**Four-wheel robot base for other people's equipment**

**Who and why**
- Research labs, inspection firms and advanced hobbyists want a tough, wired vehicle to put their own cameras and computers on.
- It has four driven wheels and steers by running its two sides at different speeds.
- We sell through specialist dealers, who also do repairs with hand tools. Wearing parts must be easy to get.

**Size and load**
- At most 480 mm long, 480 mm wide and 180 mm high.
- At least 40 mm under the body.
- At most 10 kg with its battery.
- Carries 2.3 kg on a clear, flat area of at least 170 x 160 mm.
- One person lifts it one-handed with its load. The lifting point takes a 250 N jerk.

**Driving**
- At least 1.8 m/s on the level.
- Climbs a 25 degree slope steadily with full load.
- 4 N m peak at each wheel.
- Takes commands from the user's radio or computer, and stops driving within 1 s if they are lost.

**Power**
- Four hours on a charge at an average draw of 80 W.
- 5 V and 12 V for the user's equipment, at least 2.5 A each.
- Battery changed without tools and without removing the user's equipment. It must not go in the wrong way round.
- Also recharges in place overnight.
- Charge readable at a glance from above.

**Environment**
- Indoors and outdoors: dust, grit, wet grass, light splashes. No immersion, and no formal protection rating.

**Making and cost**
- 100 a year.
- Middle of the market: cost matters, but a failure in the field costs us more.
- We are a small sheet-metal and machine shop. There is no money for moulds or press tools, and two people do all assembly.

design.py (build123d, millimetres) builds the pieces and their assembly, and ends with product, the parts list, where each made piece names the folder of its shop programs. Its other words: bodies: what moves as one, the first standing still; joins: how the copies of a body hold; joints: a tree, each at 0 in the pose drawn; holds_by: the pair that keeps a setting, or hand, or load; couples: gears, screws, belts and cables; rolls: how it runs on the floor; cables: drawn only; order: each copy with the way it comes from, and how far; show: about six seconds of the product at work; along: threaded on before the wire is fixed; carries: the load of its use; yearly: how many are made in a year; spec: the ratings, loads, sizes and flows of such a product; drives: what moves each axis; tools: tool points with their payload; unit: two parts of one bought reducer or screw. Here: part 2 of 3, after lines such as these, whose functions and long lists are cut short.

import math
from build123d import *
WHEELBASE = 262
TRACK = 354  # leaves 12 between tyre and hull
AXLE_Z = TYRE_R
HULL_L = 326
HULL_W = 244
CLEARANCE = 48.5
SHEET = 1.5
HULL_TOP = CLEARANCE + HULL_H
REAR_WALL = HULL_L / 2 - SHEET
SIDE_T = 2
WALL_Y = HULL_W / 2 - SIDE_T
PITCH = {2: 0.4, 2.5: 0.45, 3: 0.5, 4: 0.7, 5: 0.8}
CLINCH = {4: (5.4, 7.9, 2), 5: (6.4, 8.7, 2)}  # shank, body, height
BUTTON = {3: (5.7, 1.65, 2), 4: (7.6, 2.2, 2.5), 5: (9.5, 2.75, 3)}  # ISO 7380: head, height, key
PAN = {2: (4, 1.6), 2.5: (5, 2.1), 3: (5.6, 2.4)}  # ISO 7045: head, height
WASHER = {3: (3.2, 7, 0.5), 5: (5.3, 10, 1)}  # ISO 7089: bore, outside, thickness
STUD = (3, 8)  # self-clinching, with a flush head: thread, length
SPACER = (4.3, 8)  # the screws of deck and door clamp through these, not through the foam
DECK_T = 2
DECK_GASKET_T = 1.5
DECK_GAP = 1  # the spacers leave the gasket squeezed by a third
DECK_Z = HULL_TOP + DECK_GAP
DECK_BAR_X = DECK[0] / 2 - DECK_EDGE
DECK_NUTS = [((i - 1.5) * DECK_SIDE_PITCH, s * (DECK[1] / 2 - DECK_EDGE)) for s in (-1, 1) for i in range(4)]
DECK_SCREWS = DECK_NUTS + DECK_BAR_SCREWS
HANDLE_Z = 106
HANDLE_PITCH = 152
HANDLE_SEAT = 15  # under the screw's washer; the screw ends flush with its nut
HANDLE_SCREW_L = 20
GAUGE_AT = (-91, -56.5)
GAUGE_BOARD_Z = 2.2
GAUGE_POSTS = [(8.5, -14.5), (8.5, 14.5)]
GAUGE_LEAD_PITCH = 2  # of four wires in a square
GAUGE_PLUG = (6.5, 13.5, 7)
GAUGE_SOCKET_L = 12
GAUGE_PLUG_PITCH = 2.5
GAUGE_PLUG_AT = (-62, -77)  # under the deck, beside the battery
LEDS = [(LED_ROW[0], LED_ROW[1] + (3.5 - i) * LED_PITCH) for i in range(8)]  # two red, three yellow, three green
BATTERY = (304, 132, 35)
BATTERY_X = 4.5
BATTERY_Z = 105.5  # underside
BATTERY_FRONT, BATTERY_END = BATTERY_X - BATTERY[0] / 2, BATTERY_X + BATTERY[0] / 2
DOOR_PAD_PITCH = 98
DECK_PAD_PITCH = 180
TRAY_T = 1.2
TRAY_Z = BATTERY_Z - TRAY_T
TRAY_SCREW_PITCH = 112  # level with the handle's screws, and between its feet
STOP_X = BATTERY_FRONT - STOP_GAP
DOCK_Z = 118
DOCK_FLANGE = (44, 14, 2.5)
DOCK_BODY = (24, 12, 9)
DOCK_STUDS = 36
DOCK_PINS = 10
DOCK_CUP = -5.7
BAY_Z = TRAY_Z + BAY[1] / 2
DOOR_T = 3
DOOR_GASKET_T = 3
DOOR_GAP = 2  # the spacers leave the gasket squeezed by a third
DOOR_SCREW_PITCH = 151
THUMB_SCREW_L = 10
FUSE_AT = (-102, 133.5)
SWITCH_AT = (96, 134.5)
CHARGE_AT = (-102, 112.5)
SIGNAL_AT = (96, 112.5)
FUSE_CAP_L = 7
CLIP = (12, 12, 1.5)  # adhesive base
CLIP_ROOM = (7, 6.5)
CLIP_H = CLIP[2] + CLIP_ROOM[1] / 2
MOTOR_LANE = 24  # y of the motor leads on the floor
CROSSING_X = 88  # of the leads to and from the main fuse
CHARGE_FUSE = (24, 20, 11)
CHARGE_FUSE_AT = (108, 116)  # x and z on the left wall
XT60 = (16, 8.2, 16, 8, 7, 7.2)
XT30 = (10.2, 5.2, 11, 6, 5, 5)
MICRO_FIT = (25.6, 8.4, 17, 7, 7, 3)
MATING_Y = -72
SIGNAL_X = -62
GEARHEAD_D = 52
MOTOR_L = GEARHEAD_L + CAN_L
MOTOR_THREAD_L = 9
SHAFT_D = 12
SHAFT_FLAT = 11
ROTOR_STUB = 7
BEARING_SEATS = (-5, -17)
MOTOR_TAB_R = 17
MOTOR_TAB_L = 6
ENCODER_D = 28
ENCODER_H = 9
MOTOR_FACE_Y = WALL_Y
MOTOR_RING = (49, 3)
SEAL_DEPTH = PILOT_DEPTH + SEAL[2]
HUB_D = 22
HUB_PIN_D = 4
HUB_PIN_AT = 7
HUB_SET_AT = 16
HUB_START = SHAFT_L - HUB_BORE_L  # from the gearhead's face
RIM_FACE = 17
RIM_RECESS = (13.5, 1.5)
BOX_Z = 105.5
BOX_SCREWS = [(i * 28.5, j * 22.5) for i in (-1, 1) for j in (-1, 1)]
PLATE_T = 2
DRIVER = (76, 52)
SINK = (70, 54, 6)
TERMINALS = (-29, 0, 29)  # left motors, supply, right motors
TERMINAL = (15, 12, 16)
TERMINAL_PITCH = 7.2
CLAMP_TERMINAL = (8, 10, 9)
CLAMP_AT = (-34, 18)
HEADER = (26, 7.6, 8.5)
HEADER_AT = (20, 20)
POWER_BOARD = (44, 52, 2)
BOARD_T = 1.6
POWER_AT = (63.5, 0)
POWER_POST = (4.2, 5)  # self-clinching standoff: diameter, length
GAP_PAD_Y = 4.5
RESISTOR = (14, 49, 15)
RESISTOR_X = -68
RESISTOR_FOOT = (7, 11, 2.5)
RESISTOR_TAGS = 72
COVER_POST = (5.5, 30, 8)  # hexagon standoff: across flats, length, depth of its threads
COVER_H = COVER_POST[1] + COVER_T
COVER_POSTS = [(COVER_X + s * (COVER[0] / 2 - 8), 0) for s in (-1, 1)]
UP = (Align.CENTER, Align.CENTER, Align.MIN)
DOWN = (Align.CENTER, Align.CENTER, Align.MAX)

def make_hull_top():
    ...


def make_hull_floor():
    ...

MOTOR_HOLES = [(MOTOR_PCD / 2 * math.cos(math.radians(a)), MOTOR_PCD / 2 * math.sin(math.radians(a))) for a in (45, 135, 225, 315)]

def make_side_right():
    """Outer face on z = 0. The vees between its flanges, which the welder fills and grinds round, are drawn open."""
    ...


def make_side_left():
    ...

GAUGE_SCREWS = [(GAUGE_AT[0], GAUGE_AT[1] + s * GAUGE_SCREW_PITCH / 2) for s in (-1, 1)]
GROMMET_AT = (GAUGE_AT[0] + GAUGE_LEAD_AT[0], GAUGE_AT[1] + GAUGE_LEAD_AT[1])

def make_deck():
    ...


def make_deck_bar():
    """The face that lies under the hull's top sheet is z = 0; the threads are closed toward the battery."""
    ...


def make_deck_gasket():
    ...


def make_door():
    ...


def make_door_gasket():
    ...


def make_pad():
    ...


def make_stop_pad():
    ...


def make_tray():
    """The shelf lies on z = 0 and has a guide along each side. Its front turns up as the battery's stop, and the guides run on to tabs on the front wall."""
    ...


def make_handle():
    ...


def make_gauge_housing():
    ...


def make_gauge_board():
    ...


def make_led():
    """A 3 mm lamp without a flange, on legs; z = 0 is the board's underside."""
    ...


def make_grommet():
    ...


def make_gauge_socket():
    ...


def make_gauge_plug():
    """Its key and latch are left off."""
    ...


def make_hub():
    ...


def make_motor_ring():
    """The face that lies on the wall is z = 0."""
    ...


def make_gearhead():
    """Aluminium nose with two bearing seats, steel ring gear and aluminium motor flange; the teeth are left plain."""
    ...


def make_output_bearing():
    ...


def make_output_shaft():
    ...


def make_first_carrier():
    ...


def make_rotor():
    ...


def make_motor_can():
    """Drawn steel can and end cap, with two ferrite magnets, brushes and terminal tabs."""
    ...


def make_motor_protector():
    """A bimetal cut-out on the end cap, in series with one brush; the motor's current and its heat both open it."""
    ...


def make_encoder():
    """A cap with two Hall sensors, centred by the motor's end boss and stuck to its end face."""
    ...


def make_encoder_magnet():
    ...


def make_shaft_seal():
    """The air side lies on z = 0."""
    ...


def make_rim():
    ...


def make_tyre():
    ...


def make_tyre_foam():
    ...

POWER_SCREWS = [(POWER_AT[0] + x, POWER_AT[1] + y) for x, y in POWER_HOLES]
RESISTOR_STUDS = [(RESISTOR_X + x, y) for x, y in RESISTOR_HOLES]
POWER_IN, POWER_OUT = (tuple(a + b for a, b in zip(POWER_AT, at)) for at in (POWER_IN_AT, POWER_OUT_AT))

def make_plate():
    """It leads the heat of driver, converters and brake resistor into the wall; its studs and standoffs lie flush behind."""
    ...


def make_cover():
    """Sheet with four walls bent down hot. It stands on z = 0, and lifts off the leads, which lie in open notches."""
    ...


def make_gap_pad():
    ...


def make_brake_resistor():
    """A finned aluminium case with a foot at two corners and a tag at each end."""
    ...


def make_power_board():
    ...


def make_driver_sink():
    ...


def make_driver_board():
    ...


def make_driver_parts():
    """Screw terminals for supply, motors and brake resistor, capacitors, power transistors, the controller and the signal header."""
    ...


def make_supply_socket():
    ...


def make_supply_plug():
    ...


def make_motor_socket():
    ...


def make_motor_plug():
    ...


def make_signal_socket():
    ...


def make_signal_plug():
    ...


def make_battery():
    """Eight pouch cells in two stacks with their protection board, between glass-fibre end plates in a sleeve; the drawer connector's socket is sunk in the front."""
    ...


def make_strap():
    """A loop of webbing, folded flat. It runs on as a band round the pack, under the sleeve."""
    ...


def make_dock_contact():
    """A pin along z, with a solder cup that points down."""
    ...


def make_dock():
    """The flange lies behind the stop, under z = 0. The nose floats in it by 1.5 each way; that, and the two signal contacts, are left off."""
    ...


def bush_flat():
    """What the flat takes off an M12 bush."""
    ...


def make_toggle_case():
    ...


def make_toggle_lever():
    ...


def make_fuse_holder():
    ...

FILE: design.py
def make_fuse():
    with BuildPart() as fuse:
        Cylinder(6.35 / 2, 32, align=UP)
        with BuildSketch(Plane.XY.offset(6)):
            Circle(4)
            Circle(3, mode=Mode.SUBTRACT)
        extrude(amount=20, mode=Mode.SUBTRACT)
    return fuse.part


def make_fuse_cap():
    with BuildPart() as cap:
        Cylinder(7, FUSE_CAP_L, align=UP)
        fillet(cap.edges().group_by(Axis.Z)[-1], 1.5)
        with PolarLocations(7.2, 16):
            Cylinder(0.6, FUSE_CAP_L, align=UP, mode=Mode.SUBTRACT)
        Cylinder(4.5, 6, align=DOWN)
        with Locations((0, 0, 4)):
            Cylinder(3.25, 10, align=DOWN, mode=Mode.SUBTRACT)
    return cap.part


def round_socket(poles):
    """GX12 panel socket of the reverse type: what is live lies sunk in the insert."""
    flat = bush_flat()
    with BuildPart() as socket:
        Cylinder(7.5, 2, align=DOWN)
        with Locations((0, 0, -6.5)):
            Cylinder(6, 16, align=UP)
        chamfer(socket.edges().group_by(Axis.Z)[-1], 0.4)
        extrude(flat, 10, mode=Mode.SUBTRACT)
        with Locations((0, 0, 8)):
            Cylinder(4.8, 2, align=UP, mode=Mode.SUBTRACT)
        with Locations((0, 4.8, 1)):
            Box(2.2, 1.2, 10, align=UP, mode=Mode.SUBTRACT)  # keyway
        with Locations((0, 0, 8)), PolarLocations(2.7, poles):
            Hole(0.6, 7)
        with Locations((0, 0, -10)), PolarLocations(2.7, poles):
            Cylinder(0.5, 4, align=UP)
    return socket.part


def make_charge_socket():
    return round_socket(2)


def make_control_socket():
    return round_socket(6)


def make_socket_cap():
    """Covers a socket that isn't in use, and hangs by a strap from a ring round its bush."""
    ring, top = SHEET + 2, 11.5
    with BuildPart() as cap:
        with Locations((0, 0, top)):
            Cylinder(7.2, 6.5, align=DOWN)
        fillet(cap.edges().group_by(Axis.Z)[-1], 1)
        with BuildSketch(Plane.YZ):
            with Locations((-7, (ring + top - 1) / 2)):
                SlotOverall(16, top - 1 - ring)
                SlotOverall(14, top - 3 - ring, mode=Mode.SUBTRACT)
            with Locations((-6.5, 0)):
                Rectangle(10, 2 * top, align=(Align.MIN, Align.CENTER), mode=Mode.SUBTRACT)
        extrude(amount=1.5, both=True)
        with Locations((0, 0, ring)):
            Cylinder(7.5, 1, align=UP)
            Cylinder(5.85, 9.5 - ring, align=UP, mode=Mode.SUBTRACT)
    return cap.part


def make_panel_nut():
    with BuildPart() as nut:
        with BuildSketch():
            RegularPolygon(7, 6, major_radius=False)
        extrude(amount=2)
        Hole(6)
    return nut.part


# ---------------------------------------------------------------- harness

def make_cable_clip():
    """A springy hook on an adhesive base; the leads run along x."""
    with BuildPart() as clip:
        Box(*CLIP, align=UP)
        with BuildSketch(Plane.YZ):
            with Locations((0, CLIP_H)):
                RectangleRounded(CLIP_ROOM[0] + 2.4, CLIP_ROOM[1] + 2.4, 2)
                RectangleRounded(*CLIP_ROOM, 0.8, mode=Mode.SUBTRACT)
                with Locations((CLIP_ROOM[0] / 2, -1.5)):
                    Rectangle(3, 1, mode=Mode.SUBTRACT)
        extrude(amount=3, both=True)
    return clip.part


def make_charge_fuse():
    """An inline holder with its cap, over a mini blade fuse."""
    with BuildPart() as holder:
        Box(*CHARGE_FUSE, align=UP)
        fillet(holder.edges().filter_by(Axis.Z), 2)
        with Locations((0, -3, CHARGE_FUSE[2])):
            Box(15, 8, 5, align=UP)
    return holder.part


# ---------------------------------------------------------------- fasteners

def button_screw(d, length):
    head, high, key = BUTTON[d]
    with BuildPart() as screw:
        with BuildSketch(Plane.XZ):
            with BuildLine():
                Polyline((0.75 * key, high), (0, high), (0, -length), (0.39 * d, -length), (d / 2, 0.12 * d - length), (d / 2, 0), (head / 2, 0), (head / 2, 0.15 * high))
                RadiusArc((head / 2, 0.15 * high), (0.75 * key, high), -0.6 * head)
            make_face()
        revolve(axis=Axis.Z)
        with BuildSketch(Plane.XY.offset(high)):
            RegularPolygon(key / 2, 6, major_radius=False)
        extrude(amount=-0.6 * high, mode=Mode.SUBTRACT)
    return screw.part


def pan_screw(d, length):
    head, high = PAN[d]
    with BuildPart() as screw:
        Cylinder(head / 2, high, align=UP)
        fillet(screw.edges().group_by(Axis.Z)[-1], 0.55 * high)
        Cylinder(d / 2, length, align=DOWN)
        chamfer(screw.edges().group_by(Axis.Z)[0], 0.12 * d)
        with Locations((0, 0, high)), PolarLocations(0, 2, angular_range=180):
            Box(0.5 * head, 0.12 * head, 0.6 * high, align=DOWN, mode=Mode.SUBTRACT)
    return screw.part


def make_handle_screw():
    with BuildPart() as screw:
        Cylinder(8.5 / 2, 5, align=UP)
        Cylinder(5 / 2, HANDLE_SCREW_L, align=DOWN)
        chamfer(screw.edges().group_by(Axis.Z)[0] + screw.edges().group_by(Axis.Z)[-1], 0.5)
        with BuildSketch(Plane.XY.offset(5)):
            RegularPolygon(2, 6, major_radius=False)
        extrude(amount=-2.75, mode=Mode.SUBTRACT)
    return screw.part


def make_set_screw():
    with BuildPart() as screw:
        Cylinder(2.5, 6, align=DOWN)
        chamfer(screw.edges().group_by(Axis.Z)[0], 0.6)
        with BuildSketch():
            RegularPolygon(1.25, 6, major_radius=False)
        extrude(amount=-2, mode=Mode.SUBTRACT)
    return screw.part


def make_thumb_screw():
    with BuildPart() as screw:
        with Locations((0, 0, 6)):
            Cylinder(8, 3.5, align=UP)
        chamfer(screw.edges(), 0.4)
        with Locations((0, 0, 6)), PolarLocations(8, 30):
            Box(0.6, 0.6, 3.5, rotation=(0, 0, 45), align=UP, mode=Mode.SUBTRACT)
        Cylinder(4, 6, align=UP)
        Cylinder(2, THUMB_SCREW_L, align=DOWN)
        chamfer(screw.edges().group_by(Axis.Z)[0], 0.4)
    return screw.part


def clinch_nut(d):
    shank, body, high = CLINCH[d]
    with BuildPart() as nut:
        Cylinder(body / 2, high, align=UP)
        Cylinder(shank / 2, 0.9, align=DOWN)
        Hole(d / 2)
    return nut.part


def make_stud():
    with BuildPart() as stud:
        Cylinder(STUD[0] / 2, STUD[1], align=UP)
        chamfer(stud.edges().group_by(Axis.Z)[-1], 0.35)
    return stud.part


def make_board_post():
    with BuildPart() as post:
        Cylinder(POWER_POST[0] / 2, POWER_POST[1], align=UP)
        Hole(3 / 2)
    return post.part


def make_cover_post():
    flats, length, depth = COVER_POST
    with BuildPart() as post:
        Cylinder(0.59 * flats, length, align=UP)
        chamfer(post.edges().filter_by(GeomType.CIRCLE), 0.08 * flats)
        with BuildSketch():
            RegularPolygon(flats / 2, 6, major_radius=False, rotation=30)
        extrude(amount=length, mode=Mode.INTERSECT)
        with Locations((0, 0, 0), (0, 0, length - depth)):
            Cylinder(3 / 2, depth, align=UP, mode=Mode.SUBTRACT)
    return post.part


def make_hex_nut():
    """ISO 4032 M3."""
    with BuildPart() as nut:
        with BuildSketch():
            RegularPolygon(5.5 / 2, 6, major_radius=False, rotation=30)
        extrude(amount=2.4)
        Hole(3 / 2)
    return nut.part


def plain_washer(d):
    bore, outside, thickness = WASHER[d]
    with BuildPart() as washer:
        Cylinder(outside / 2, thickness, align=UP)
        Hole(bore / 2)
    return washer.part


def spacer(thickness):
    with BuildPart() as ring:
        Cylinder(SPACER[1] / 2, thickness, align=UP)
        Hole(SPACER[0] / 2)
    return ring.part


def make_spring_pin():
    with BuildPart() as pin:
        Cylinder(HUB_PIN_D / 2, HUB_D)
        chamfer(pin.edges().filter_by(GeomType.CIRCLE), 0.3)
        Hole(1.2)
        with Locations((HUB_PIN_D / 2, 0)):
            Box(2, 0.6, HUB_D, mode=Mode.SUBTRACT)
    return pin.part


# ---------------------------------------------------------------- places

def facing(at, z, x=None):
    """The place at which a piece's z axis points along z."""
    return Plane(origin=at, z_dir=z, x_dir=x or ((0, 1, 0) if z[0] else (1, 0, 0))).location


FRONT, REAR, LEFT, RIGHT, ABOVE, BELOW = (-1, 0, 0), (1, 0, 0), (0, -1, 0), (0, 1, 0), (0, 0, 1), (0, 0, -1)
CORNERS = {"front left": (-1, -1), "front right": (-1, 1), "rear left": (1, -1), "rear right": (1, 1)}
DRIVES = [facing((i * WHEELBASE / 2, j * MOTOR_FACE_Y, AXLE_Z), (0, j, 0)) for i, j in CORNERS.values()]
WHEELS = [drive * Pos(0, 0, TRACK / 2 - MOTOR_FACE_Y) for drive in DRIVES]
TYRES = [facing(wheel.position, LEFT) for wheel in WHEELS]  # the tread points the same way on both sides
IN_BOX = facing((0, -WALL_Y, BOX_Z), RIGHT, FRONT)
ON_PLATE = IN_BOX * Pos(0, 0, PLATE_T)
IN_HANDLE = [facing((-HULL_L / 2 - HANDLE_SEAT, s * HANDLE_PITCH / 2, HANDLE_Z), FRONT) for s in (-1, 1)]
ON_GAUGE = Pos(*GAUGE_AT, DECK_Z + DECK_T)
ON_DOOR = facing((HULL_L / 2 + DOOR_GAP, 0, BAY_Z), REAR)
ON_STOP = facing((STOP_X - TRAY_T, 0, DOCK_Z), REAR)
IN_WALL = {name: facing((REAR_WALL, *at), REAR) for name, at in {"fuse": FUSE_AT, "switch": SWITCH_AT, "charge": CHARGE_AT, "control": SIGNAL_AT}.items()}
ON_GAUGE_PLUG = facing((*GAUGE_PLUG_AT, DECK_Z - GAUGE_PLUG[1] / 2), REAR)
FLOOR_Z = CLEARANCE + SHEET
MOTOR_PAIR_X = {-1: -TERMINALS[0], 1: -TERMINALS[2]}
AT_SUPPLY = facing((0, MATING_Y, FLOOR_Z + XT60[1] / 2), RIGHT, FRONT)
AT_SIGNAL = facing((SIGNAL_X, MATING_Y, FLOOR_Z + MICRO_FIT[1] / 2), RIGHT, FRONT)
# the left motors have the socket and the right ones the plug, so that the sides can't be crossed
AT_MOTORS = [facing((x, MATING_Y, FLOOR_Z + XT30[1] / 2), (0, j, 0), (-j, 0, 0)) for j, x in MOTOR_PAIR_X.items()]
FLOOR_CLIPS = [facing((i * 55, j * MOTOR_LANE, FLOOR_Z), ABOVE) for i, j in CORNERS.values()] + [facing((CROSSING_X, s * 55, FLOOR_Z), ABOVE, RIGHT) for s in (-1, 1)]
WALL_CLIPS = [facing((x, WALL_Y, z), LEFT) for x, z in ((60, SWITCH_AT[1]), (60, SIGNAL_AT[1]), (-20, SIGNAL_AT[1]))]
TRAY_CLIPS = [facing((s * 45, 0, TRAY_Z), BELOW) for s in (-1, 1)]
FLIP = Rot(180, 0, 0)

if __name__ == "__main__":
    m4_screw, m4_nut, m5_nut, motor_screw = button_screw(4, 8), clinch_nut(4), clinch_nut(5), button_screw(4, 12)
    wheel_screw, box_screw, board_screw, m2_screw, cover_screw = button_screw(5, 16), button_screw(3, 8), pan_screw(3, 5), pan_screw(2, 5), pan_screw(3, 8)
    handle_screw, set_screw, thumb_screw = make_handle_screw(), make_set_screw(), make_thumb_screw()
    stud, hex_nut, board_post, cover_post = make_stud(), make_hex_nut(), make_board_post(), make_cover_post()
    m3_washer, m5_washer, spring_pin, panel_nut, pad, led = plain_washer(3), plain_washer(5), make_spring_pin(), make_panel_nut(), make_pad(), make_led()
    gearhead, can, rotor, carrier, shaft = make_gearhead(), make_motor_can(), make_rotor(), make_first_carrier(), make_output_shaft()
    bearing, protector, encoder, magnet = make_output_bearing(), make_motor_protector(), make_encoder(), make_encoder_magnet()
    ring, seal, hub, rim, tyre, foam = make_motor_ring(), make_shaft_seal(), make_hub(), make_rim(), make_tyre(), make_tyre_foam()
    motor_socket, motor_plug, dock_contact, socket_cap, cable_clip = make_motor_socket(), make_motor_plug(), make_dock_contact(), make_socket_cap(), make_cable_clip()
    deck_spacer, door_spacer, gauge_screw, deck_bar = spacer(DECK_GAP), spacer(DOOR_GAP), pan_screw(2.5, 8), make_deck_bar()
    on_hull, on_board = Pos(0, 0, CLEARANCE), ON_GAUGE * Pos(0, 0, GAUGE_BOARD_Z)
    wheel_seat = RIM_FACE - RIM_RECESS[1]
    assembly = Compound(children=[
        on_hull * make_hull_floor(),  # Hull floor-1
        on_hull * make_hull_top(),  # Hull top-1
        facing((0, -HULL_W / 2, CLEARANCE), LEFT) * make_side_left(),  # Left side plate-1
        facing((0, HULL_W / 2, CLEARANCE), LEFT) * make_side_right(),  # Right side plate-1
        *[facing((x, y, HULL_TOP - SHEET), BELOW) * m4_nut for x, y in DECK_NUTS],  # Deck nut
        *[facing((s * DECK_BAR_X, 0, HULL_TOP - SHEET), BELOW) * deck_bar for s in (-1, 1)],  # Deck bar
        *[facing((REAR_WALL, s * DOOR_SCREW_PITCH / 2, BAY_Z), FRONT) * m4_nut for s in (-1, 1)],  # Door nut
        *[facing((-REAR_WALL, s * HANDLE_PITCH / 2, HANDLE_Z), REAR) * m5_nut for s in (-1, 1)],  # Handle nut
        Location((-HULL_L / 2, 0, HANDLE_Z), (0, 0, 90)) * make_handle(),  # Handle-1
        *[seat * m5_washer for seat in IN_HANDLE],  # Handle washer
        *[seat * Pos(0, 0, WASHER[5][2]) * handle_screw for seat in IN_HANDLE],  # Handle screw
        Pos(0, 0, DECK_Z) * make_deck(),  # Deck-1
        Pos(0, 0, DECK_Z - DECK_GASKET_T) * make_deck_gasket(),  # Deck gasket-1
        *[Pos(x, y, HULL_TOP) * deck_spacer for x, y in DECK_SCREWS],  # Deck spacer
        *[Pos(x, y, DECK_Z + DECK_T) * m4_screw for x, y in DECK_SCREWS],  # Deck screw
        ON_GAUGE * make_gauge_housing(),  # Gauge housing-1
        on_board * make_gauge_board(),  # Gauge board-1
        *[on_board * Pos(*at) * led for at in LEDS[:2]],  # Red LED
        *[on_board * Pos(*at) * led for at in LEDS[2:5]],  # Yellow LED
        *[on_board * Pos(*at) * led for at in LEDS[5:]],  # Green LED
        *[on_board * Pos(*at) * FLIP * m2_screw for at in GAUGE_POSTS],  # Gauge board screw
        *[Pos(x, y, DECK_Z) * FLIP * gauge_screw for x, y in GAUGE_SCREWS],  # Gauge screw
        Pos(*GROMMET_AT, DECK_Z) * make_grommet(),  # Grommet-1
        ON_GAUGE_PLUG * make_gauge_socket(),  # Gauge socket-1
        ON_GAUGE_PLUG * make_gauge_plug(),  # Gauge plug-1
        *[drive * Pos(0, 0, SIDE_T) * ring for drive in DRIVES],  # Motor ring
        *[drive * Pos(0, 0, SIDE_T + SEAL_DEPTH) * FLIP * seal for drive in DRIVES],  # Shaft seal
        *[drive * gearhead for drive in DRIVES],  # Gearhead
        *[drive * Pos(0, 0, z) * bearing for drive in DRIVES for z in BEARING_SEATS],  # Output bearing
        *[drive * can for drive in DRIVES],  # Motor can
        *[drive * protector for drive in DRIVES],  # Motor protector
        *[drive * rotor for drive in DRIVES],  # Motor rotor
        *[drive * carrier for drive in DRIVES],  # First carrier
        *[drive * shaft for drive in DRIVES],  # Output shaft
        *[drive * Pos(x, y, SIDE_T + MOTOR_RING[1]) * motor_screw for drive in DRIVES for x, y in MOTOR_HOLES],  # Motor screw
        *[drive * Pos(0, 0, -MOTOR_L - ROTOR_STUB) * magnet for drive in DRIVES[:2]],  # Encoder magnet
        *[drive * Pos(0, 0, -MOTOR_L) * encoder for drive in DRIVES[:2]],  # Encoder
        *[drive * Pos(0, 0, HUB_START) * hub for drive in DRIVES],  # Hub
        *[drive * Location((0, 0, HUB_START + HUB_PIN_AT), (90, 0, 0)) * spring_pin for drive in DRIVES],  # Hub pin
        *[drive * Location((SHAFT_FLAT - SHAFT_D / 2 + 6, 0, HUB_START + HUB_SET_AT), (0, 90, 0)) * set_screw for drive in DRIVES],  # Set screw
        *[wheel * rim for wheel in WHEELS],  # Rim
        *[place * tyre for place in TYRES],  # Tyre
        *[place * foam for place in TYRES],  # Tyre foam
        *[wheel * Pos(0, 0, wheel_seat) * m5_washer for wheel in WHEELS],  # Wheel washer
        *[wheel * Pos(0, 0, wheel_seat + WASHER[5][2]) * wheel_screw for wheel in WHEELS],  # Wheel screw
        IN_BOX * make_plate(),  # Electronics plate-1
        *[IN_BOX * Pos(x, y) * stud for x, y in COVER_POSTS + RESISTOR_STUDS],  # Plate stud
        *[IN_BOX * Pos(x, y) * board_post for x, y in POWER_SCREWS],  # Board post
        *[IN_BOX * Pos(x, y, -SIDE_T) * FLIP * box_screw for x, y in BOX_SCREWS],  # Box screw
        ON_PLATE * make_driver_sink(),  # Driver heat sink-1
        ON_PLATE * make_driver_board(),  # Driver board-1
        ON_PLATE * make_driver_parts(),  # Driver terminals-1
        ON_PLATE * Pos(RESISTOR_X, 0) * make_brake_resistor(),  # Brake resistor-1
        *[ON_PLATE * Pos(x, y, RESISTOR_FOOT[2]) * hex_nut for x, y in RESISTOR_STUDS],  # Resistor nut
        ON_PLATE * Pos(POWER_AT[0], GAP_PAD_Y) * make_gap_pad(),  # Gap pad-1
        IN_BOX * Pos(*POWER_AT, POWER_POST[1]) * make_power_board(),  # Power board-1
        *[IN_BOX * Pos(x, y, POWER_POST[1] + BOARD_T) * board_screw for x, y in POWER_SCREWS],  # Power board screw
        *[ON_PLATE * Pos(x, y) * cover_post for x, y in COVER_POSTS],  # Cover post
        ON_PLATE * make_cover(),  # Electronics cover-1
        *[ON_PLATE * Pos(x, y, COVER_H) * m3_washer for x, y in COVER_POSTS],  # Cover washer
        *[ON_PLATE * Pos(x, y, COVER_H + WASHER[3][2]) * cover_screw for x, y in COVER_POSTS],  # Cover screw
        AT_SUPPLY * make_supply_socket(),  # Supply socket-1
        AT_SUPPLY * make_supply_plug(),  # Supply plug-1
        *[place * motor_socket for place in AT_MOTORS],  # Motor socket
        *[place * motor_plug for place in AT_MOTORS],  # Motor plug
        AT_SIGNAL * make_signal_socket(),  # Signal socket-1
        AT_SIGNAL * make_signal_plug(),  # Signal plug-1
        Pos(0, 0, TRAY_Z) * make_tray(),  # Battery tray-1
        *[facing((TRAY_T - REAR_WALL, s * TRAY_SCREW_PITCH / 2, HANDLE_Z), REAR) * m4_nut for s in (-1, 1)],  # Tray nut
        *[facing((-HULL_L / 2, s * TRAY_SCREW_PITCH / 2, HANDLE_Z), FRONT) * m4_screw for s in (-1, 1)],  # Tray screw
        *[ON_STOP * Pos(s * DOCK_STUDS / 2, 0, TRAY_T) * FLIP * stud for s in (-1, 1)],  # Dock stud
        ON_STOP * make_dock(),  # Battery dock-1
        *[ON_STOP * Pos(s * DOCK_PINS / 2, 0) * dock_contact for s in (-1, 1)],  # Dock contact
        *[ON_STOP * Pos(s * DOCK_STUDS / 2, 0, -DOCK_FLANGE[2]) * FLIP * hex_nut for s in (-1, 1)],  # Dock nut
        ON_STOP * Pos(0, 0, TRAY_T) * make_stop_pad(),  # Stop pad-1
        Pos(BATTERY_X, 0, BATTERY_Z) * make_battery(),  # Battery-1
        facing((BATTERY_END, 0, BATTERY_Z + BATTERY[2] / 2), REAR) * make_strap(),  # Pull strap-1
        *[ON_DOOR * Pos(s * DOOR_PAD_PITCH / 2, 0) * FLIP * pad for s in (-1, 1)],  # Battery pad
        *[facing((s * DECK_PAD_PITCH / 2, 0, DECK_Z), BELOW) * pad for s in (-1, 1)],  # Battery pad
        ON_DOOR * make_door(),  # Battery door-1
        ON_DOOR * Pos(0, 0, -DOOR_GASKET_T) * make_door_gasket(),  # Door gasket-1
        *[ON_DOOR * Pos(s * DOOR_SCREW_PITCH / 2, 0, -DOOR_GAP) * door_spacer for s in (-1, 1)],  # Door spacer
        *[ON_DOOR * Pos(s * DOOR_SCREW_PITCH / 2, 0, DOOR_T) * thumb_screw for s in (-1, 1)],  # Thumb screw
        IN_WALL["switch"] * make_toggle_case(),  # Power switch-1
        IN_WALL["switch"] * make_toggle_lever(),  # Switch lever-1
        IN_WALL["fuse"] * make_fuse_holder(),  # Fuse holder-1
        IN_WALL["fuse"] * Pos(0, 0, SHEET - 26) * make_fuse(),  # Fuse-1
        IN_WALL["fuse"] * Pos(0, 0, SHEET + 2) * make_fuse_cap(),  # Fuse cap-1
        IN_WALL["charge"] * make_charge_socket(),  # Charge socket-1
        IN_WALL["control"] * make_control_socket(),  # Control socket-1
        *[IN_WALL[name] * Pos(0, 0, SHEET) * panel_nut for name in ("switch", "charge", "control")],  # Panel nut
        IN_WALL["fuse"] * FLIP * panel_nut,  # Panel nut-4
        *[IN_WALL[name] * socket_cap for name in ("charge", "control")],  # Socket cap
        facing((CHARGE_FUSE_AT[0], -WALL_Y, CHARGE_FUSE_AT[1]), RIGHT) * make_charge_fuse(),  # Charge fuse-1
        *[place * cable_clip for place in FLOOR_CLIPS + WALL_CLIPS + TRAY_CLIPS],  # Cable clip
    ])


# ---------------------------------------------------------------- product

def copies(name, count, first=1):
    return [f"{name}-{k}" for k in range(first, first + count)]


def made(folder, material, finish):
    return {"folder": folder, "material": material, "finish": finish}


def bought(name, material, finish, grams, *threads):
    return {"bought": name, "material": material, "finish": finish, "grams": grams, **({"threads": list(threads)} if threads else {})}


def thread(d, start, end, male=False, pitch=None):
    return {"male": male, "d": d, "pitch": pitch or PITCH[d], "from": list(start), "to": list(end)}


def lead(d, colour, *points):
    """A cable in the hull along straight runs, rounded at each corner."""
    points = [Vector(p) for p in points]
    runs = [(b - a).normalized() for a, b in zip(points, points[1:])]
    way = [(points[0], runs[0])]
    for corner, before, after in zip(points[1:], runs, runs[1:]):
        reach = (3 * d + 0.5) * math.tan(math.radians(before.get_angle(after)) / 2)
        way += [(corner - before * reach, before), (corner + after * reach, after)]
    way.append((points[-1], runs[-1]))
    way = [step for step, last in zip(way, [None, *way]) if not last or (step[0] - last[0]).length > 0.5]
    return {"d": d, "finish": f"{colour} plastic", "through": [["hull", [round(v, 2) for v in p], [round(v, 3) for v in t]] for p, t in way]}


def box_lead(d, colour, *points):
    return lead(d, colour, *[(IN_BOX * Pos(*p)).position for p in points])


BLACK, POWDER, SHEET_ALLOY, BAR_ALLOY = "#242321 anodised", "#242321 paint", "aluminium 5052-H32", "aluminium 6061-T6"
GEARMOTOR = ("planetary gear motor 52 mm, 24 V 40 W, 775 motor with a 3 A 90 C thermal protector, gearbox 27:1 for 12 N m at peak, 260 rpm, 1.5 N m, "
             "shaft 12 with flat and cross hole")
WHEEL = "monster truck wheel 157 x 86, 17 mm hexagon, tyre glued on over foam"
PACK = "LiFePO4 battery pack built to size, 25.6 V 12.8 Ah, 8 cells, with protection board, thermistor, SMBus charge counter and pull strap"
DOCK = "floating drawer connector, 2 power contacts 35 A and 2 signal contacts"
MOTOR_DRIVER = "dual DC motor driver 2 x 30 A, 6 to 34 V, with current limit, encoder inputs and an 8 A output for a brake resistor"
TOGGLE = "toggle switch M12, on-off, SPST, 30 A 30 V DC"
FUSE_HOLDER = "panel fuse holder M12 with cap and fuse 6.3 x 32, 30 A 32 V"
GAUGE_CONNECTOR = "JST SM latching connector pair, 4 pins, 3 A"
ENCODER = "Hall encoder for a 5 mm motor shaft, 5 V, 2 x 16 pulses"
COLOURS = {1: "red", -1: "black"}

# Electrics. The front motors have the encoders; the two motors of a side are in parallel.
#   25.6 V, 26 A at peak: battery > dock > 30 A fuse > power switch (it cuts the drives and all else) > supply plug, XT60 > motor driver; 3.3 mm2
#   Left motors: driver channel 1 > Motor plug-1 > Motor socket-1; right motors: channel 2 > Motor socket-2 > Motor plug-2; XT30, 1.3 mm2 to each motor. No brakes, no fan.
#   Each channel is limited to 13 A, or 2 x 6.5. A jammed motor that takes it all gives 9 N m, which its gearbox bears, until its own protector opens, within 5 s
#   12 V 3 A and 5 V 3 A: the power board, fed from the driver's supply terminals through its own fuse > signal plug > control socket; its 3.5 W of loss go by the gap pad into the wall
#   5 V 40 mA: motor driver > signal plug > both encoders, whose two channels come back in the same cables
#   5 V 20 mA: power board, 250 mA fuse > signal plug > gauge connector > gauge board
#   State of charge, by SMBus: the battery's charge counter > dock > signal plug > gauge connector > gauge board
#   Drive signals, from the buyer's radio or computer on the deck: control socket > signal plug > the driver's header, which stops the motors 0.5 s after they are lost
#   29.2 V 3 A: charge socket, with sunk female contacts > 5 A breaker > 30 A fuse > battery, whose own board guards the cells; the return is by the supply plug
# The leads have push-on terminals at the motors, the switch and the fuse holder, and keyed plugs on the boards' headers, which are left off
SWITCH_Y, SWITCH_Z, SWITCH_X = *SWITCH_AT, REAR_WALL - 28
FUSE_Y, FUSE_Z, FUSE_X = *FUSE_AT, HULL_L / 2 - 37
CUP_X = REAR_WALL - 10
DOCK_X, DOCK_FOOT = STOP_X - TRAY_T + DOCK_CUP, DOCK_Z - DOCK_BODY[1] / 2
SIDE_LANE = GAUGE_PLUG_AT[1]  # between the battery and the cover
FLOOR_LANE, WALL_LANE, TRAY_LANE = FLOOR_Z + CLIP_H, WALL_Y - CLIP_H, TRAY_Z - CLIP_H
CHARGE_Y, CHARGE_Z, CHARGE_LANE = *CHARGE_AT, CHARGE_FUSE[2] / 2 - WALL_Y
CHARGE_IN, CHARGE_OUT = (CHARGE_FUSE_AT[0] + s * CHARGE_FUSE[0] / 2 for s in (1, -1))
GAUGE_LANE = ON_GAUGE_PLUG.position.Z
TAB_Y = MOTOR_FACE_Y - MOTOR_L - MOTOR_TAB_L / 2
POLE = XT60[5] / 2
# y of the two ends of each motor connector: toward the driver, and toward the motors
MOTOR_ENDS = {-1: (MATING_Y - XT30[3], MATING_Y + XT30[2]), 1: (MATING_Y - XT30[2], MATING_Y + XT30[3])}
MOTOR_PAIR_Z = FLOOR_Z + XT30[1] / 2
DRIVER_TOP, POWER_TOP = PLATE_T + SINK[2] + BOARD_T, POWER_POST[1] + BOARD_T
ENTRY_Z, RESISTOR_Z = DRIVER_TOP + TERMINAL[2] / 2, PLATE_T + RESISTOR[2] / 2


def into_plug(size, x, z):
    """The last points of a lead that comes over the motor leads at height z."""
    axis = FLOOR_Z + size[1] / 2
    return (x, MATING_Y + 44, z), (x, MATING_Y + 22, axis), (x, MATING_Y + size[3], axis)


def into_socket(size, x, z, length):
    """The last points of a lead that comes down from the cover, z off the wall, in the coordinates of the electronics."""
    axis = FLOOR_Z + size[1] / 2 - BOX_Z
    return (x, axis, z), (x, axis, MATING_Y + WALL_Y - length)


def from_dock(pole):
    """The first points of a lead that runs from the dock along the underside of the tray."""
    y = pole * DOCK_PINS / 2
    return (DOCK_X, y, DOCK_FOOT), (DOCK_X, y, TRAY_LANE), (-100, y, TRAY_LANE), (-70, pole * 1.75, TRAY_LANE)


CABLES = [
    # dock > fuse > across the floor > switch > supply plug, and back; no lead lies in the battery's way
    lead(3.4, "red", *from_dock(1), (CROSSING_X, 1.75, TRAY_LANE), (CROSSING_X, SIDE_LANE, TRAY_LANE), (CROSSING_X, SIDE_LANE, FUSE_Z), (112, FUSE_Y + 3, FUSE_Z), (FUSE_X, FUSE_Y + 3, FUSE_Z)),
    lead(3.4, "red", (FUSE_X, FUSE_Y - 3, FUSE_Z), (CROSSING_X, FUSE_Y - 3, FUSE_Z), (CROSSING_X, FUSE_Y - 3, FLOOR_LANE - 1.4), (CROSSING_X, SWITCH_Y - 6, FLOOR_LANE - 1.4),
         (CROSSING_X, SWITCH_Y - 6, SWITCH_Z), (SWITCH_X, SWITCH_Y - 6, SWITCH_Z)),
    lead(3.4, "red", (SWITCH_X, SWITCH_Y + 6, SWITCH_Z), (115, SWITCH_Y + 6, SWITCH_Z), (85, WALL_LANE, SWITCH_Z), (35, WALL_LANE, SWITCH_Z), (POLE, SWITCH_Y + 6, SWITCH_Z),
         (POLE, SWITCH_Y + 6, 68), *into_plug(XT60, POLE, 68)),

    lead(3.4, "black", *from_dock(-1), (-POLE, -1.75, TRAY_LANE), *into_plug(XT60, -POLE, TRAY_LANE)),
    # charge socket > breaker > main fuse, and back
    lead(1.8, "red", (CUP_X, CHARGE_Y - 2.7, CHARGE_Z), (143, CHARGE_Y - 2.7, CHARGE_Z), (128, CHARGE_LANE, CHARGE_Z), (CHARGE_IN, CHARGE_LANE, CHARGE_Z)),
    lead(1.8, "red", (CHARGE_OUT, CHARGE_LANE, CHARGE_Z), (CROSSING_X, CHARGE_LANE, CHARGE_Z), (CROSSING_X, CHARGE_LANE, FUSE_Z - 2), (104, CHARGE_LANE, FUSE_Z - 2), (119, FUSE_Y - 3, FUSE_Z - 2),
         (FUSE_X, FUSE_Y - 3, FUSE_Z - 2)),
    lead(1.8, "black", (CUP_X, CHARGE_Y + 2.7, CHARGE_Z), (62, CHARGE_Y + 2.7, CHARGE_Z), (62, CHARGE_Y + 2.7, 80), (62, -12, 80), (-POLE - 2, -12, 80), *into_plug(XT60, -POLE - 2, 80)),
    # motors; red is uppermost on both sides, so motors that face each other have opposite poles and drive the same way
    *[lead(2.4, colour, (x, MOTOR_ENDS[j][1], MOTOR_PAIR_Z + d), (x, MATING_Y + 20, MOTOR_PAIR_Z + d), *[(x, over, 62 + d) for over in (-MOTOR_LANE - 10, 10 - MOTOR_LANE) if j > 0],
           (x, j * MOTOR_LANE - 14, FLOOR_LANE + d), (x, y, FLOOR_LANE + d), (i * 68, y, FLOOR_LANE + d), (i * 98, j * TAB_Y, tab), (i * (WHEELBASE / 2 - 2.4), j * TAB_Y, tab))
      for i, j in CORNERS.values() for pole, colour in COLOURS.items()
      for x, y, d, tab in [(MOTOR_PAIR_X[j] + pole * XT30[5] / 2, j * MOTOR_LANE - 1.3 * i * pole, 1.3 * i, AXLE_Z + pole * MOTOR_TAB_R)]],
    # encoders, the dock's signal contacts and control socket > signal plug
    *[lead(3, "grey", (ENCODER_D / 2 + 2.5 - WHEELBASE / 2, y, AXLE_Z), (x, y, AXLE_Z), *into_plug(MICRO_FIT, x, AXLE_Z))
      for j in (-1, 1) for x, y in [(SIGNAL_X - 8.5 + 1.7 * j, j * (MOTOR_FACE_Y - MOTOR_L - ENCODER_H / 2))]],
    lead(2.4, "grey", (DOCK_X, 0, DOCK_FOOT), (DOCK_X, 0, TRAY_LANE - 4), (SIGNAL_X - 3, 0, TRAY_LANE - 4), *into_plug(MICRO_FIT, SIGNAL_X - 3, TRAY_LANE - 4)),
    lead(5, "grey", (CUP_X, *SIGNAL_AT), (130, *SIGNAL_AT), (90, WALL_LANE, SIGNAL_AT[1]), (SIGNAL_X + 9, WALL_LANE, SIGNAL_AT[1]), (SIGNAL_X + 9, 90, 68),
         *into_plug(MICRO_FIT, SIGNAL_X + 9, 68)),
    # gauge board > gauge connector > signal plug, with a loop of slack beside the battery for lifting the deck
    *[lead(1, colour, (x, y, DECK_Z + DECK_T + GAUGE_BOARD_Z), (x, y, z), (x, SIDE_LANE, z), (GAUGE_PLUG_AT[0] - GAUGE_SOCKET_L, SIDE_LANE, GAUGE_LANE + (1.5 - k) * GAUGE_PLUG_PITCH))
      for k, (colour, i, j) in enumerate((("red", 1, -1), ("black", 1, 1), ("white", -1, -1), ("yellow", -1, 1)))
      for x, y, z in [(GROMMET_AT[0] + i * GAUGE_LEAD_PITCH / 2, GROMMET_AT[1] + j * GAUGE_LEAD_PITCH / 2, GAUGE_LANE + 0.6 - 0.6 * j)]],
    *[lead(2.2, "grey", (GAUGE_PLUG_AT[0] + GAUGE_PLUG[2], y, GAUGE_LANE), (40, y, GAUGE_LANE), (40, y, 126), (x, y, 126), (x, y, 76), (x, MATING_Y + 22, 76),
           *into_plug(MICRO_FIT, x, 76)[1:])
      for s in (-1, 1) for x, y in [(SIGNAL_X + 2.5 + 1.2 * s, SIDE_LANE + 1.2 * s)]],
    # The electronics' own leads are clamped or plugged in with the cover off. Driver > supply and motor connectors, driver > power board, driver > brake resistor
    *[box_lead(3.4, colour, (x - pole * TERMINAL_PITCH / 2, -DRIVER[1] / 2, ENTRY_Z), *into_socket(size, x - pole * size[5] / 2, ENTRY_Z, length))
      for x, size, length in zip(TERMINALS, (XT30, XT60, XT30), (XT30[3], XT60[2], XT30[2])) for pole, colour in COLOURS.items()],
    *[box_lead(2.4, colour, (-pole * TERMINAL_PITCH / 2, -DRIVER[1] / 2, z), (-pole * TERMINAL_PITCH / 2, y, z), (x, y, z), (x, POWER_IN[1] - 4, z))
      for pole, colour in COLOURS.items() for x, y, z in [(POWER_IN[0] - pole * 2.54, -39 - 1.5 * pole, DRIVER_TOP + 2.8 - 1.3 * pole)]],
    *[box_lead(1.6, colour, (CLAMP_AT[0] - CLAMP_TERMINAL[0] / 2, y, DRIVER_TOP + 4), (x, y, DRIVER_TOP + 4), (x, end, RESISTOR_Z + 2), (RESISTOR_X + 1, end, RESISTOR_Z))
      for pole, colour in COLOURS.items() for x, y, end in [(RESISTOR_X + 11.5, CLAMP_AT[1] + 2.5 * pole, pole * (RESISTOR_TAGS / 2 - 1.5))]],
    # power board and driver > signal socket
    box_lead(4, "grey", (POWER_OUT[0], -POWER_BOARD[1] / 2, POWER_TOP + 3.5), *into_socket(MICRO_FIT, POWER_OUT[0], POWER_TOP + 3.5, MICRO_FIT[2])),
    box_lead(3, "grey", (*HEADER_AT, DRIVER_TOP + HEADER[2]), (*HEADER_AT, 28.5), (-SIGNAL_X, HEADER_AT[1], 28.5), (-SIGNAL_X, 0, 28.5), (-SIGNAL_X, -22, 20),
             *into_socket(MICRO_FIT, -SIGNAL_X, 20, MICRO_FIT[2])),
]

NUMBERED = [(k, name, i, j) for k, (name, (i, j)) in enumerate(CORNERS.items(), 1)]
TURNING = ("Output shaft", "Hub", "Hub pin", "Set screw", "Rim", "Tyre", "Tyre foam", "Wheel washer", "Wheel screw")
SIDES = {-1: "Left side plate-1", 1: "Right side plate-1"}
LAMPS = copies("Red LED", 2) + copies("Yellow LED", 3) + copies("Green LED", 3)
WHEEL_RPM = 260


def put(names, way, travel):
    return {"put": [names] if isinstance(names, str) else names, "from": list(way), "travel": travel}


def bring(names, *path):
    return {"put": [names] if isinstance(names, str) else names, "path": [list(move) for move in path]}


def motor_steps(k, i, j):
    """The gearmotor comes down through the top opening, goes slantwise into its hole and swings home past its neighbour. Ring and screws follow from outside."""
    unit = [f"{name}-{k}" for name in ("Gearhead", "Motor can", "Motor protector", "Motor rotor", "First carrier", "Output shaft")] + copies("Output bearing", 2, 2 * k - 1)
    encoder = [put([f"Encoder magnet-{k}", f"Encoder-{k}"], (0, -j, 0), 15)] * (i < 0)
    swing = {"at": [i * (WHEELBASE / 2 - GEARHEAD_D / 2 + 1), j * MOTOR_FACE_Y, AXLE_Z], "axis": [0, 0, -i * j], "angle": 30}
    return [{"group": f"motor {k}", "steps": [{"put": unit}, *encoder]},
            {**bring(f"@motor {k}", (-i * 14, -j * 24, 0), (-i * 45, -j * 35, 0), (0, 0, 120)), "turn": swing},
            {"group": f"ring {k}", "steps": [{"put": [f"Motor ring-{k}"]}, put(f"Shaft seal-{k}", (0, -j, 0), 15)]},
            put(f"@ring {k}", (0, j, 0), 40), put(copies("Motor screw", 4, 4 * k - 3), (0, j, 0), 25)]


def wheel_steps(k, j):
    out = (0, j, 0)
    return [put(f"Hub-{k}", out, 35), put(f"Hub pin-{k}", ABOVE, 110), put(f"Set screw-{k}", REAR, 12),
            put([f"Rim-{k}", f"Tyre-{k}", f"Tyre foam-{k}"], out, 70), put(f"Wheel washer-{k}", out, 35), put(f"Wheel screw-{k}", out, 45)]


# Only the motor screws, wheel screws and set screws get threadlocker. It cracks polycarbonate, so the electronics' screws and nuts have a dry nylon patch. The hull has no IP rating
ORDER = [
    # the weldment
    {"put": ["Hull floor-1"]},
    put("Hull top-1", FRONT, 340),
    put(SIDES[-1], LEFT, 20),
    put(SIDES[1], RIGHT, 20),
    # after powder coating: clinch nuts, and the deck's bars
    *[bring(f"Deck nut-{k}", (0, 0, -5), (-0.3 * x, -0.3 * y, 0), (0, 0, 30)) for k, (x, y) in enumerate(DECK_NUTS, 1)],
    bring(copies("Door nut", 2), (-80, 0, 0), (0, 0, 50)),
    bring(copies("Handle nut", 2), (80, 0, 0), (0, 0, 60)),
    *[bring(f"Deck bar-{k}", (0, 0, -5), (-36 * s, 0, 0), (0, 0, 30)) for k, s in enumerate((-1, 1), 1)],
    *[step for k, _, i, j in NUMBERED for step in motor_steps(k, i, j)],
    # rear wall
    bring(["Power switch-1", "Switch lever-1"], (-90, 0, 0), (0, -50, 0), (0, 0, 50)),
    put("Panel nut-1", REAR, 35),
    bring("Charge socket-1", (-90, 0, 0), (0, 50, 0), (0, 0, 60)),
    bring("Control socket-1", (-90, 0, 0), (0, -50, 0), (0, 0, 60)),
    put(copies("Panel nut", 2, 2), REAR, 35),
    put("Fuse holder-1", REAR, 45),
    bring("Panel nut-4", (-90, 0, 0), (0, 50, 0), (0, 0, 50)),
    put("Fuse-1", REAR, 40),
    put("Fuse cap-1", REAR, 20),
    put(copies("Socket cap", 2), REAR, 15),
    # harness
    bring("Charge fuse-1", (0, 40, 0), (-30, 0, 0), (0, 0, 60)),
    put(copies("Cable clip", 6), ABOVE, 110),
    bring(copies("Cable clip", 3, 7), (0, -45, 0), (0, 0, 60)),
    # electronics
    {"group": "box", "steps": [{"put": ["Electronics plate-1"]}, put(copies("Plate stud", 4) + copies("Board post", 4), LEFT, 15),
                               put(["Driver heat sink-1", "Driver board-1", "Driver terminals-1"], RIGHT, 20), put("Brake resistor-1", RIGHT, 15), put(copies("Resistor nut", 2), RIGHT, 20),
                               put("Gap pad-1", RIGHT, 15), put("Power board-1", RIGHT, 15), put(copies("Power board screw", 4), RIGHT, 15), put(copies("Cover post", 2), RIGHT, 30),
                               put("Electronics cover-1", RIGHT, 40), put(copies("Cover washer", 2), RIGHT, 10), put(copies("Cover screw", 2), RIGHT, 15)]},
    bring("@box", (0, 50, 0), (0, 0, 110)),
    put(copies("Box screw", 4), LEFT, 20),
    bring(["Supply socket-1", "Motor plug-1", "Motor socket-2", "Signal socket-1"], (0, 0, 10), (0, 10, 0), (0, 0, 100)),
    bring(["Supply plug-1", "Motor socket-1", "Motor plug-2", "Signal plug-1"], (0, 15, 0), (0, 0, 110)),
    # The dock's leads go through the bay first and are connected. The tray follows, its tabs lifted over sill and motors, and its own screws draw it to the front wall
    {"group": "tray", "steps": [{"put": ["Battery tray-1"]}, bring(copies("Tray nut", 2), (3, 0, 0), (0, 0, 30)), put(copies("Dock stud", 2), REAR, 15),
                                put(["Battery dock-1", *copies("Dock contact", 2)], FRONT, 40), put(copies("Dock nut", 2), FRONT, 20), put("Stop pad-1", REAR, 30)]},
    bring("@tray", (6, 0, 0), (0, 0, 7), (334, 0, 0)),
    put(copies("Tray screw", 2), FRONT, 20),
    put("Handle-1", FRONT, 20),
    put(copies("Handle washer", 2), FRONT, 30),
    put(copies("Handle screw", 2), FRONT, 55),
    bring(copies("Cable clip", 2, 10), (0, 0, -5), (0, 78, 0), (0, 0, 70)),
    *[step for k, _, _, j in NUMBERED for step in wheel_steps(k, j)],
    # deck; battery and door come last, as they do in use
    {"group": "lamps", "steps": [{"put": ["Gauge board-1"]}, put(LAMPS, ABOVE, 10)]},
    {"group": "gauge", "steps": [{"put": ["Gauge housing-1"]}, put("@lamps", BELOW, 15), put(copies("Gauge board screw", 2), BELOW, 15)]},
    {"group": "deck", "steps": [{"put": ["Deck-1"]}, put("Grommet-1", ABOVE, 10), put("@gauge", ABOVE, 10), put(copies("Gauge screw", 2), BELOW, 15),
                                put("Deck gasket-1", BELOW, 10), put(copies("Deck spacer", 14), BELOW, 10), put(copies("Battery pad", 2, 3), BELOW, 20),
                                put(["Gauge socket-1", "Gauge plug-1"], BELOW, 20)]},
    put("@deck", ABOVE, 40),
    put(copies("Deck screw", 14), ABOVE, 25),
    put(["Battery-1", "Pull strap-1"], REAR, 330),
    {"group": "door", "steps": [{"put": ["Battery door-1"]}, put("Door gasket-1", FRONT, 10), put(copies("Door spacer", 2), FRONT, 10), put(copies("Battery pad", 2), FRONT, 20)]},
    put("@door", REAR, 45),
    put(copies("Thumb screw", 2), REAR, 30),
]

product = {
    "name": "Four-wheel skid-steer robot base",
    "yearly": 100,
    "pieces": {
        "Hull floor": made("hull_floor", SHEET_ALLOY, POWDER),
        "Hull top": made("hull_top", SHEET_ALLOY, POWDER),
        "Left side plate": made("side_left", SHEET_ALLOY, POWDER),
        "Right side plate": made("side_right", SHEET_ALLOY, POWDER),
        "Deck": made("deck", SHEET_ALLOY, BLACK),
        "Deck bar": made("deck_bar", "steel C45", "zinc steel"),
        "Battery door": made("door", SHEET_ALLOY, BLACK),
        "Battery tray": made("tray", SHEET_ALLOY, "aluminium"),
        "Deck gasket": made("deck_gasket", "foam", "black foam"),
        "Door gasket": made("door_gasket", "foam", "black foam"),
        "Battery pad": made("pad", "foam", "dark grey foam"),
        "Stop pad": made("stop_pad", "foam", "black foam"),
        "Handle": made("handle", "acetal (POM)", "#242424 plastic"),
        "Gauge housing": made("gauge_housing", "acetal (POM)", "#1e1e1e plastic"),
        "Gauge board": made("gauge_board", "FR4", "green plastic"),
        "Power board": made("power_board", "FR4", "green plastic"),
        "Electronics plate": made("plate", SHEET_ALLOY, "aluminium"),
        "Electronics cover": made("cover", "PC", "clear"),
        "Motor ring": made("motor_ring", BAR_ALLOY, BLACK),
        "Hub": made("hub", BAR_ALLOY, "aluminium"),
        # A gearmotor weighs 730 g. Gearhead: 31 cm3 of aluminium and 15 of steel; can: 17 cm3 of steel and 14 of ferrite and carbon
        "Gearhead": bought(GEARMOTOR, "steel and aluminium", "steel", 205, *[thread(4, (x, y, 0), (x, y, -MOTOR_THREAD_L)) for x, y in MOTOR_HOLES]),
        "Output bearing": bought(GEARMOTOR, "bearing steel 100Cr6", "steel", 21),
        "Output shaft": bought(GEARMOTOR, "steel C45", "steel", 91),
        "First carrier": bought(GEARMOTOR, "sintered steel", "steel", 47),
        "Motor can": bought(GEARMOTOR, "zinc steel and ferrite", "grey zinc steel", 200),
        "Motor rotor": bought(GEARMOTOR, "steel and copper", "copper", 140),
        "Motor protector": bought(GEARMOTOR, "zinc steel", "zinc steel", 2),
        "Encoder": bought(ENCODER, "PA6", "black plastic", 6),
        "Encoder magnet": bought(ENCODER, "ferrite", "dark grey plastic", 4),
        "Shaft seal": bought("rotary shaft seal 12 x 22 x 5, type AS, nbr", "rubber", "black rubber", 3),
        "Rim": bought(WHEEL, "PA6", "#101010 plastic", 55),
        "Tyre": bought(WHEEL, "rubber", "#2b2b2c rubber", 180),
        "Tyre foam": bought(WHEEL, "foam", "grey foam", 26),
        "Battery": bought(PACK, "cells in a PVC sleeve", "blue plastic", 2600),
        "Pull strap": bought(PACK, "nylon webbing", "black fabric", 3),
        "Battery dock": bought(DOCK, "PBT-GF30", "black plastic", 9),
        "Dock contact": bought(DOCK, "brass", "brass", 3),
        "Driver heat sink": bought(MOTOR_DRIVER, "aluminium", "aluminium", 60, *[thread(3, (x, y, 0), (x, y, SINK[2])) for x, y in BOX_SCREWS]),
        "Driver board": bought(MOTOR_DRIVER, "FR4", "green plastic", 15),
        "Driver terminals": bought(MOTOR_DRIVER, "PA6", "black plastic", 30),
        "Brake resistor": bought("aluminium-clad resistor 6.8 ohm, 50 W", "aluminium", "gold anodised", 30),
        "Gap pad": bought("thermal gap pad 40 x 28 x 3.5, 3 W/mK, soft", "silicone", "grey rubber", 10),
        "Supply socket": bought("XT60 cable connector, male, 2 pins, 30 A", "PA6", "yellow plastic", 4),
        "Supply plug": bought("XT60 cable connector, female, 2 pins, 30 A", "PA6", "yellow plastic", 4),
        "Motor socket": bought("XT30 cable connector, male, 2 pins, 15 A", "PA6", "yellow plastic", 1),
        "Motor plug": bought("XT30 cable connector, female, 2 pins, 15 A", "PA6", "yellow plastic", 1),
        "Signal socket": bought("Micro-Fit 3.0 latching cable connector, male, 16 pins, 5 A", "PA6", "black plastic", 4),
        "Signal plug": bought("Micro-Fit 3.0 latching cable connector, female, 16 pins, 5 A", "PA6", "black plastic", 3),
        "Power switch": bought(TOGGLE, "bakelite and brass", "blackened steel", 24, thread(12, (0, 0, 0.5), (0, 0, 12), True, 1)),
        "Switch lever": bought(TOGGLE, "brass", "blackened steel", 4),
        "Fuse holder": bought(FUSE_HOLDER, "PBT-GF30", "black plastic", 7, thread(12, (0, 0, SHEET), (0, 0, SHEET - 12), True, 1), thread(9, (0, 0, SHEET + 2), (0, 0, SHEET - 5), False, 1)),
        "Fuse cap": bought(FUSE_HOLDER, "PBT-GF30", "black plastic", 2, thread(9, (0, 0, 0), (0, 0, -6), True, 1)),
        "Fuse": bought(FUSE_HOLDER, "ceramic", "white plastic", 2),
        "Charge socket": bought("GX aviation connector, 12 mm panel socket, reverse type with 2 female contacts, 125 V, 5 A", "zinc", "nickel", 6, thread(12, (0, 0, 0), (0, 0, 9.5), True, 1)),
        "Control socket": bought("GX aviation connector, 12 mm panel socket, reverse type with 6 female contacts, 125 V, 3 A", "zinc", "nickel", 6, thread(12, (0, 0, 0), (0, 0, 9.5), True, 1)),
        "Socket cap": bought("rubber dust cap with strap for a 12 mm socket", "rubber", "black rubber", 0.8),
        "Charge fuse": bought("inline fuse holder with a self-resetting mini blade breaker, 5 A 32 V", "PA6", "black plastic", 6),
        "Gauge socket": bought(GAUGE_CONNECTOR, "PA6", "black plastic", 0.6),
        "Gauge plug": bought(GAUGE_CONNECTOR, "PA6", "black plastic", 0.5),
        "Cable clip": bought("self-adhesive cable clip for bundles to 6.5 mm", "PA6", "white plastic", 0.5),
        "Deck spacer": bought("spacer washer 4.3 x 8 x 1", "aluminium", "aluminium", 0.1),
        "Door spacer": bought("spacer washer 4.3 x 8 x 2", "aluminium", "aluminium", 0.2),
        "Panel nut": bought("panel nut M12 x 1, 14 across flats", "brass", "nickel", 1, thread(12, (0, 0, 0), (0, 0, 2), False, 1)),
        "Red LED": bought("LED 3 mm without flange, red, 2 mA", "epoxy", "#e0281e plastic", 0.1),
        "Yellow LED": bought("LED 3 mm without flange, yellow, 2 mA", "epoxy", "#d8c81e plastic", 0.1),
        "Green LED": bought("LED 3 mm without flange, green, 2 mA", "epoxy", "#58b868 plastic", 0.1),
        "Grommet": bought("rubber grommet for a 6 mm hole, 6 x 4, 2 mm panel", "rubber", "black rubber", 0.2),
        "Hub pin": bought("slotted spring pin ISO 8752 4 x 22, heavy duty", "spring steel", "blackened steel", 1.4),
        "Thumb screw": bought("knurled thumb screw M4 x 10, with collar and nylon patch, head 16 x 9.5", "stainless steel 303", "stainless steel", 8.5, thread(4, (0, 0, 0), (0, 0, -THUMB_SCREW_L), True)),
        "Cover post": bought("hexagon standoff M3 x 30, female-female, 5.5 across flats, brass", "brass", "brass", 5.9,
                             *[thread(3, (0, 0, end), (0, 0, abs(end - COVER_POST[2]))) for end in (0, COVER_POST[1])]),
        "Board post": {"bought": "STANDOFF M3x5"},
        "Plate stud": {"bought": "STUD M3x8"},
        "Dock stud": {"bought": "STUD M3x8"},
        "Resistor nut": {"bought": "ISO4032 M3"},
        "Dock nut": {"bought": "ISO4032 M3"},
        "Deck nut": {"bought": "CLINCH M4"},
        "Door nut": {"bought": "CLINCH M4"},
        "Handle nut": {"bought": "CLINCH M5"},
        "Tray nut": {"bought": "CLINCH M4"},
        "Deck screw": {"bought": "ISO7380 M4x8", "finish": "blackened steel"},
        "Tray screw": {"bought": "ISO7380 M4x8", "finish": "blackened steel"},
        "Motor screw": {"bought": "ISO7380 M4x12", "finish": "stainless steel"},
        "Wheel screw": {"bought": "ISO7380 M5x16", "finish": "stainless steel"},
        "Wheel washer": {"bought": "ISO7089 M5", "finish": "blackened steel"},
        "Box screw": {"bought": "ISO7380 M3x8", "finish": "blackened steel"},
        "Handle washer": {"bought": "ISO7089 M5", "finish": "blackened steel"},
        "Handle screw": {"bought": "ISO4762 M5x20", "finish": "blackened steel"},
        "Set screw": {"bought": "ISO4026 M5x6"},
        "Cover washer": {"bought": "NYLON M3"},
        "Cover screw": {"bought": "ISO7045 M3x8"},
        "Power board screw": {"bought": "ISO7045 M3x5"},
        "Gauge screw": {"bought": "ISO7045 M2.5x8", "finish": "blackened steel"},
        "Gauge board screw": {"bought": "ISO7045 M2x5"},
    },
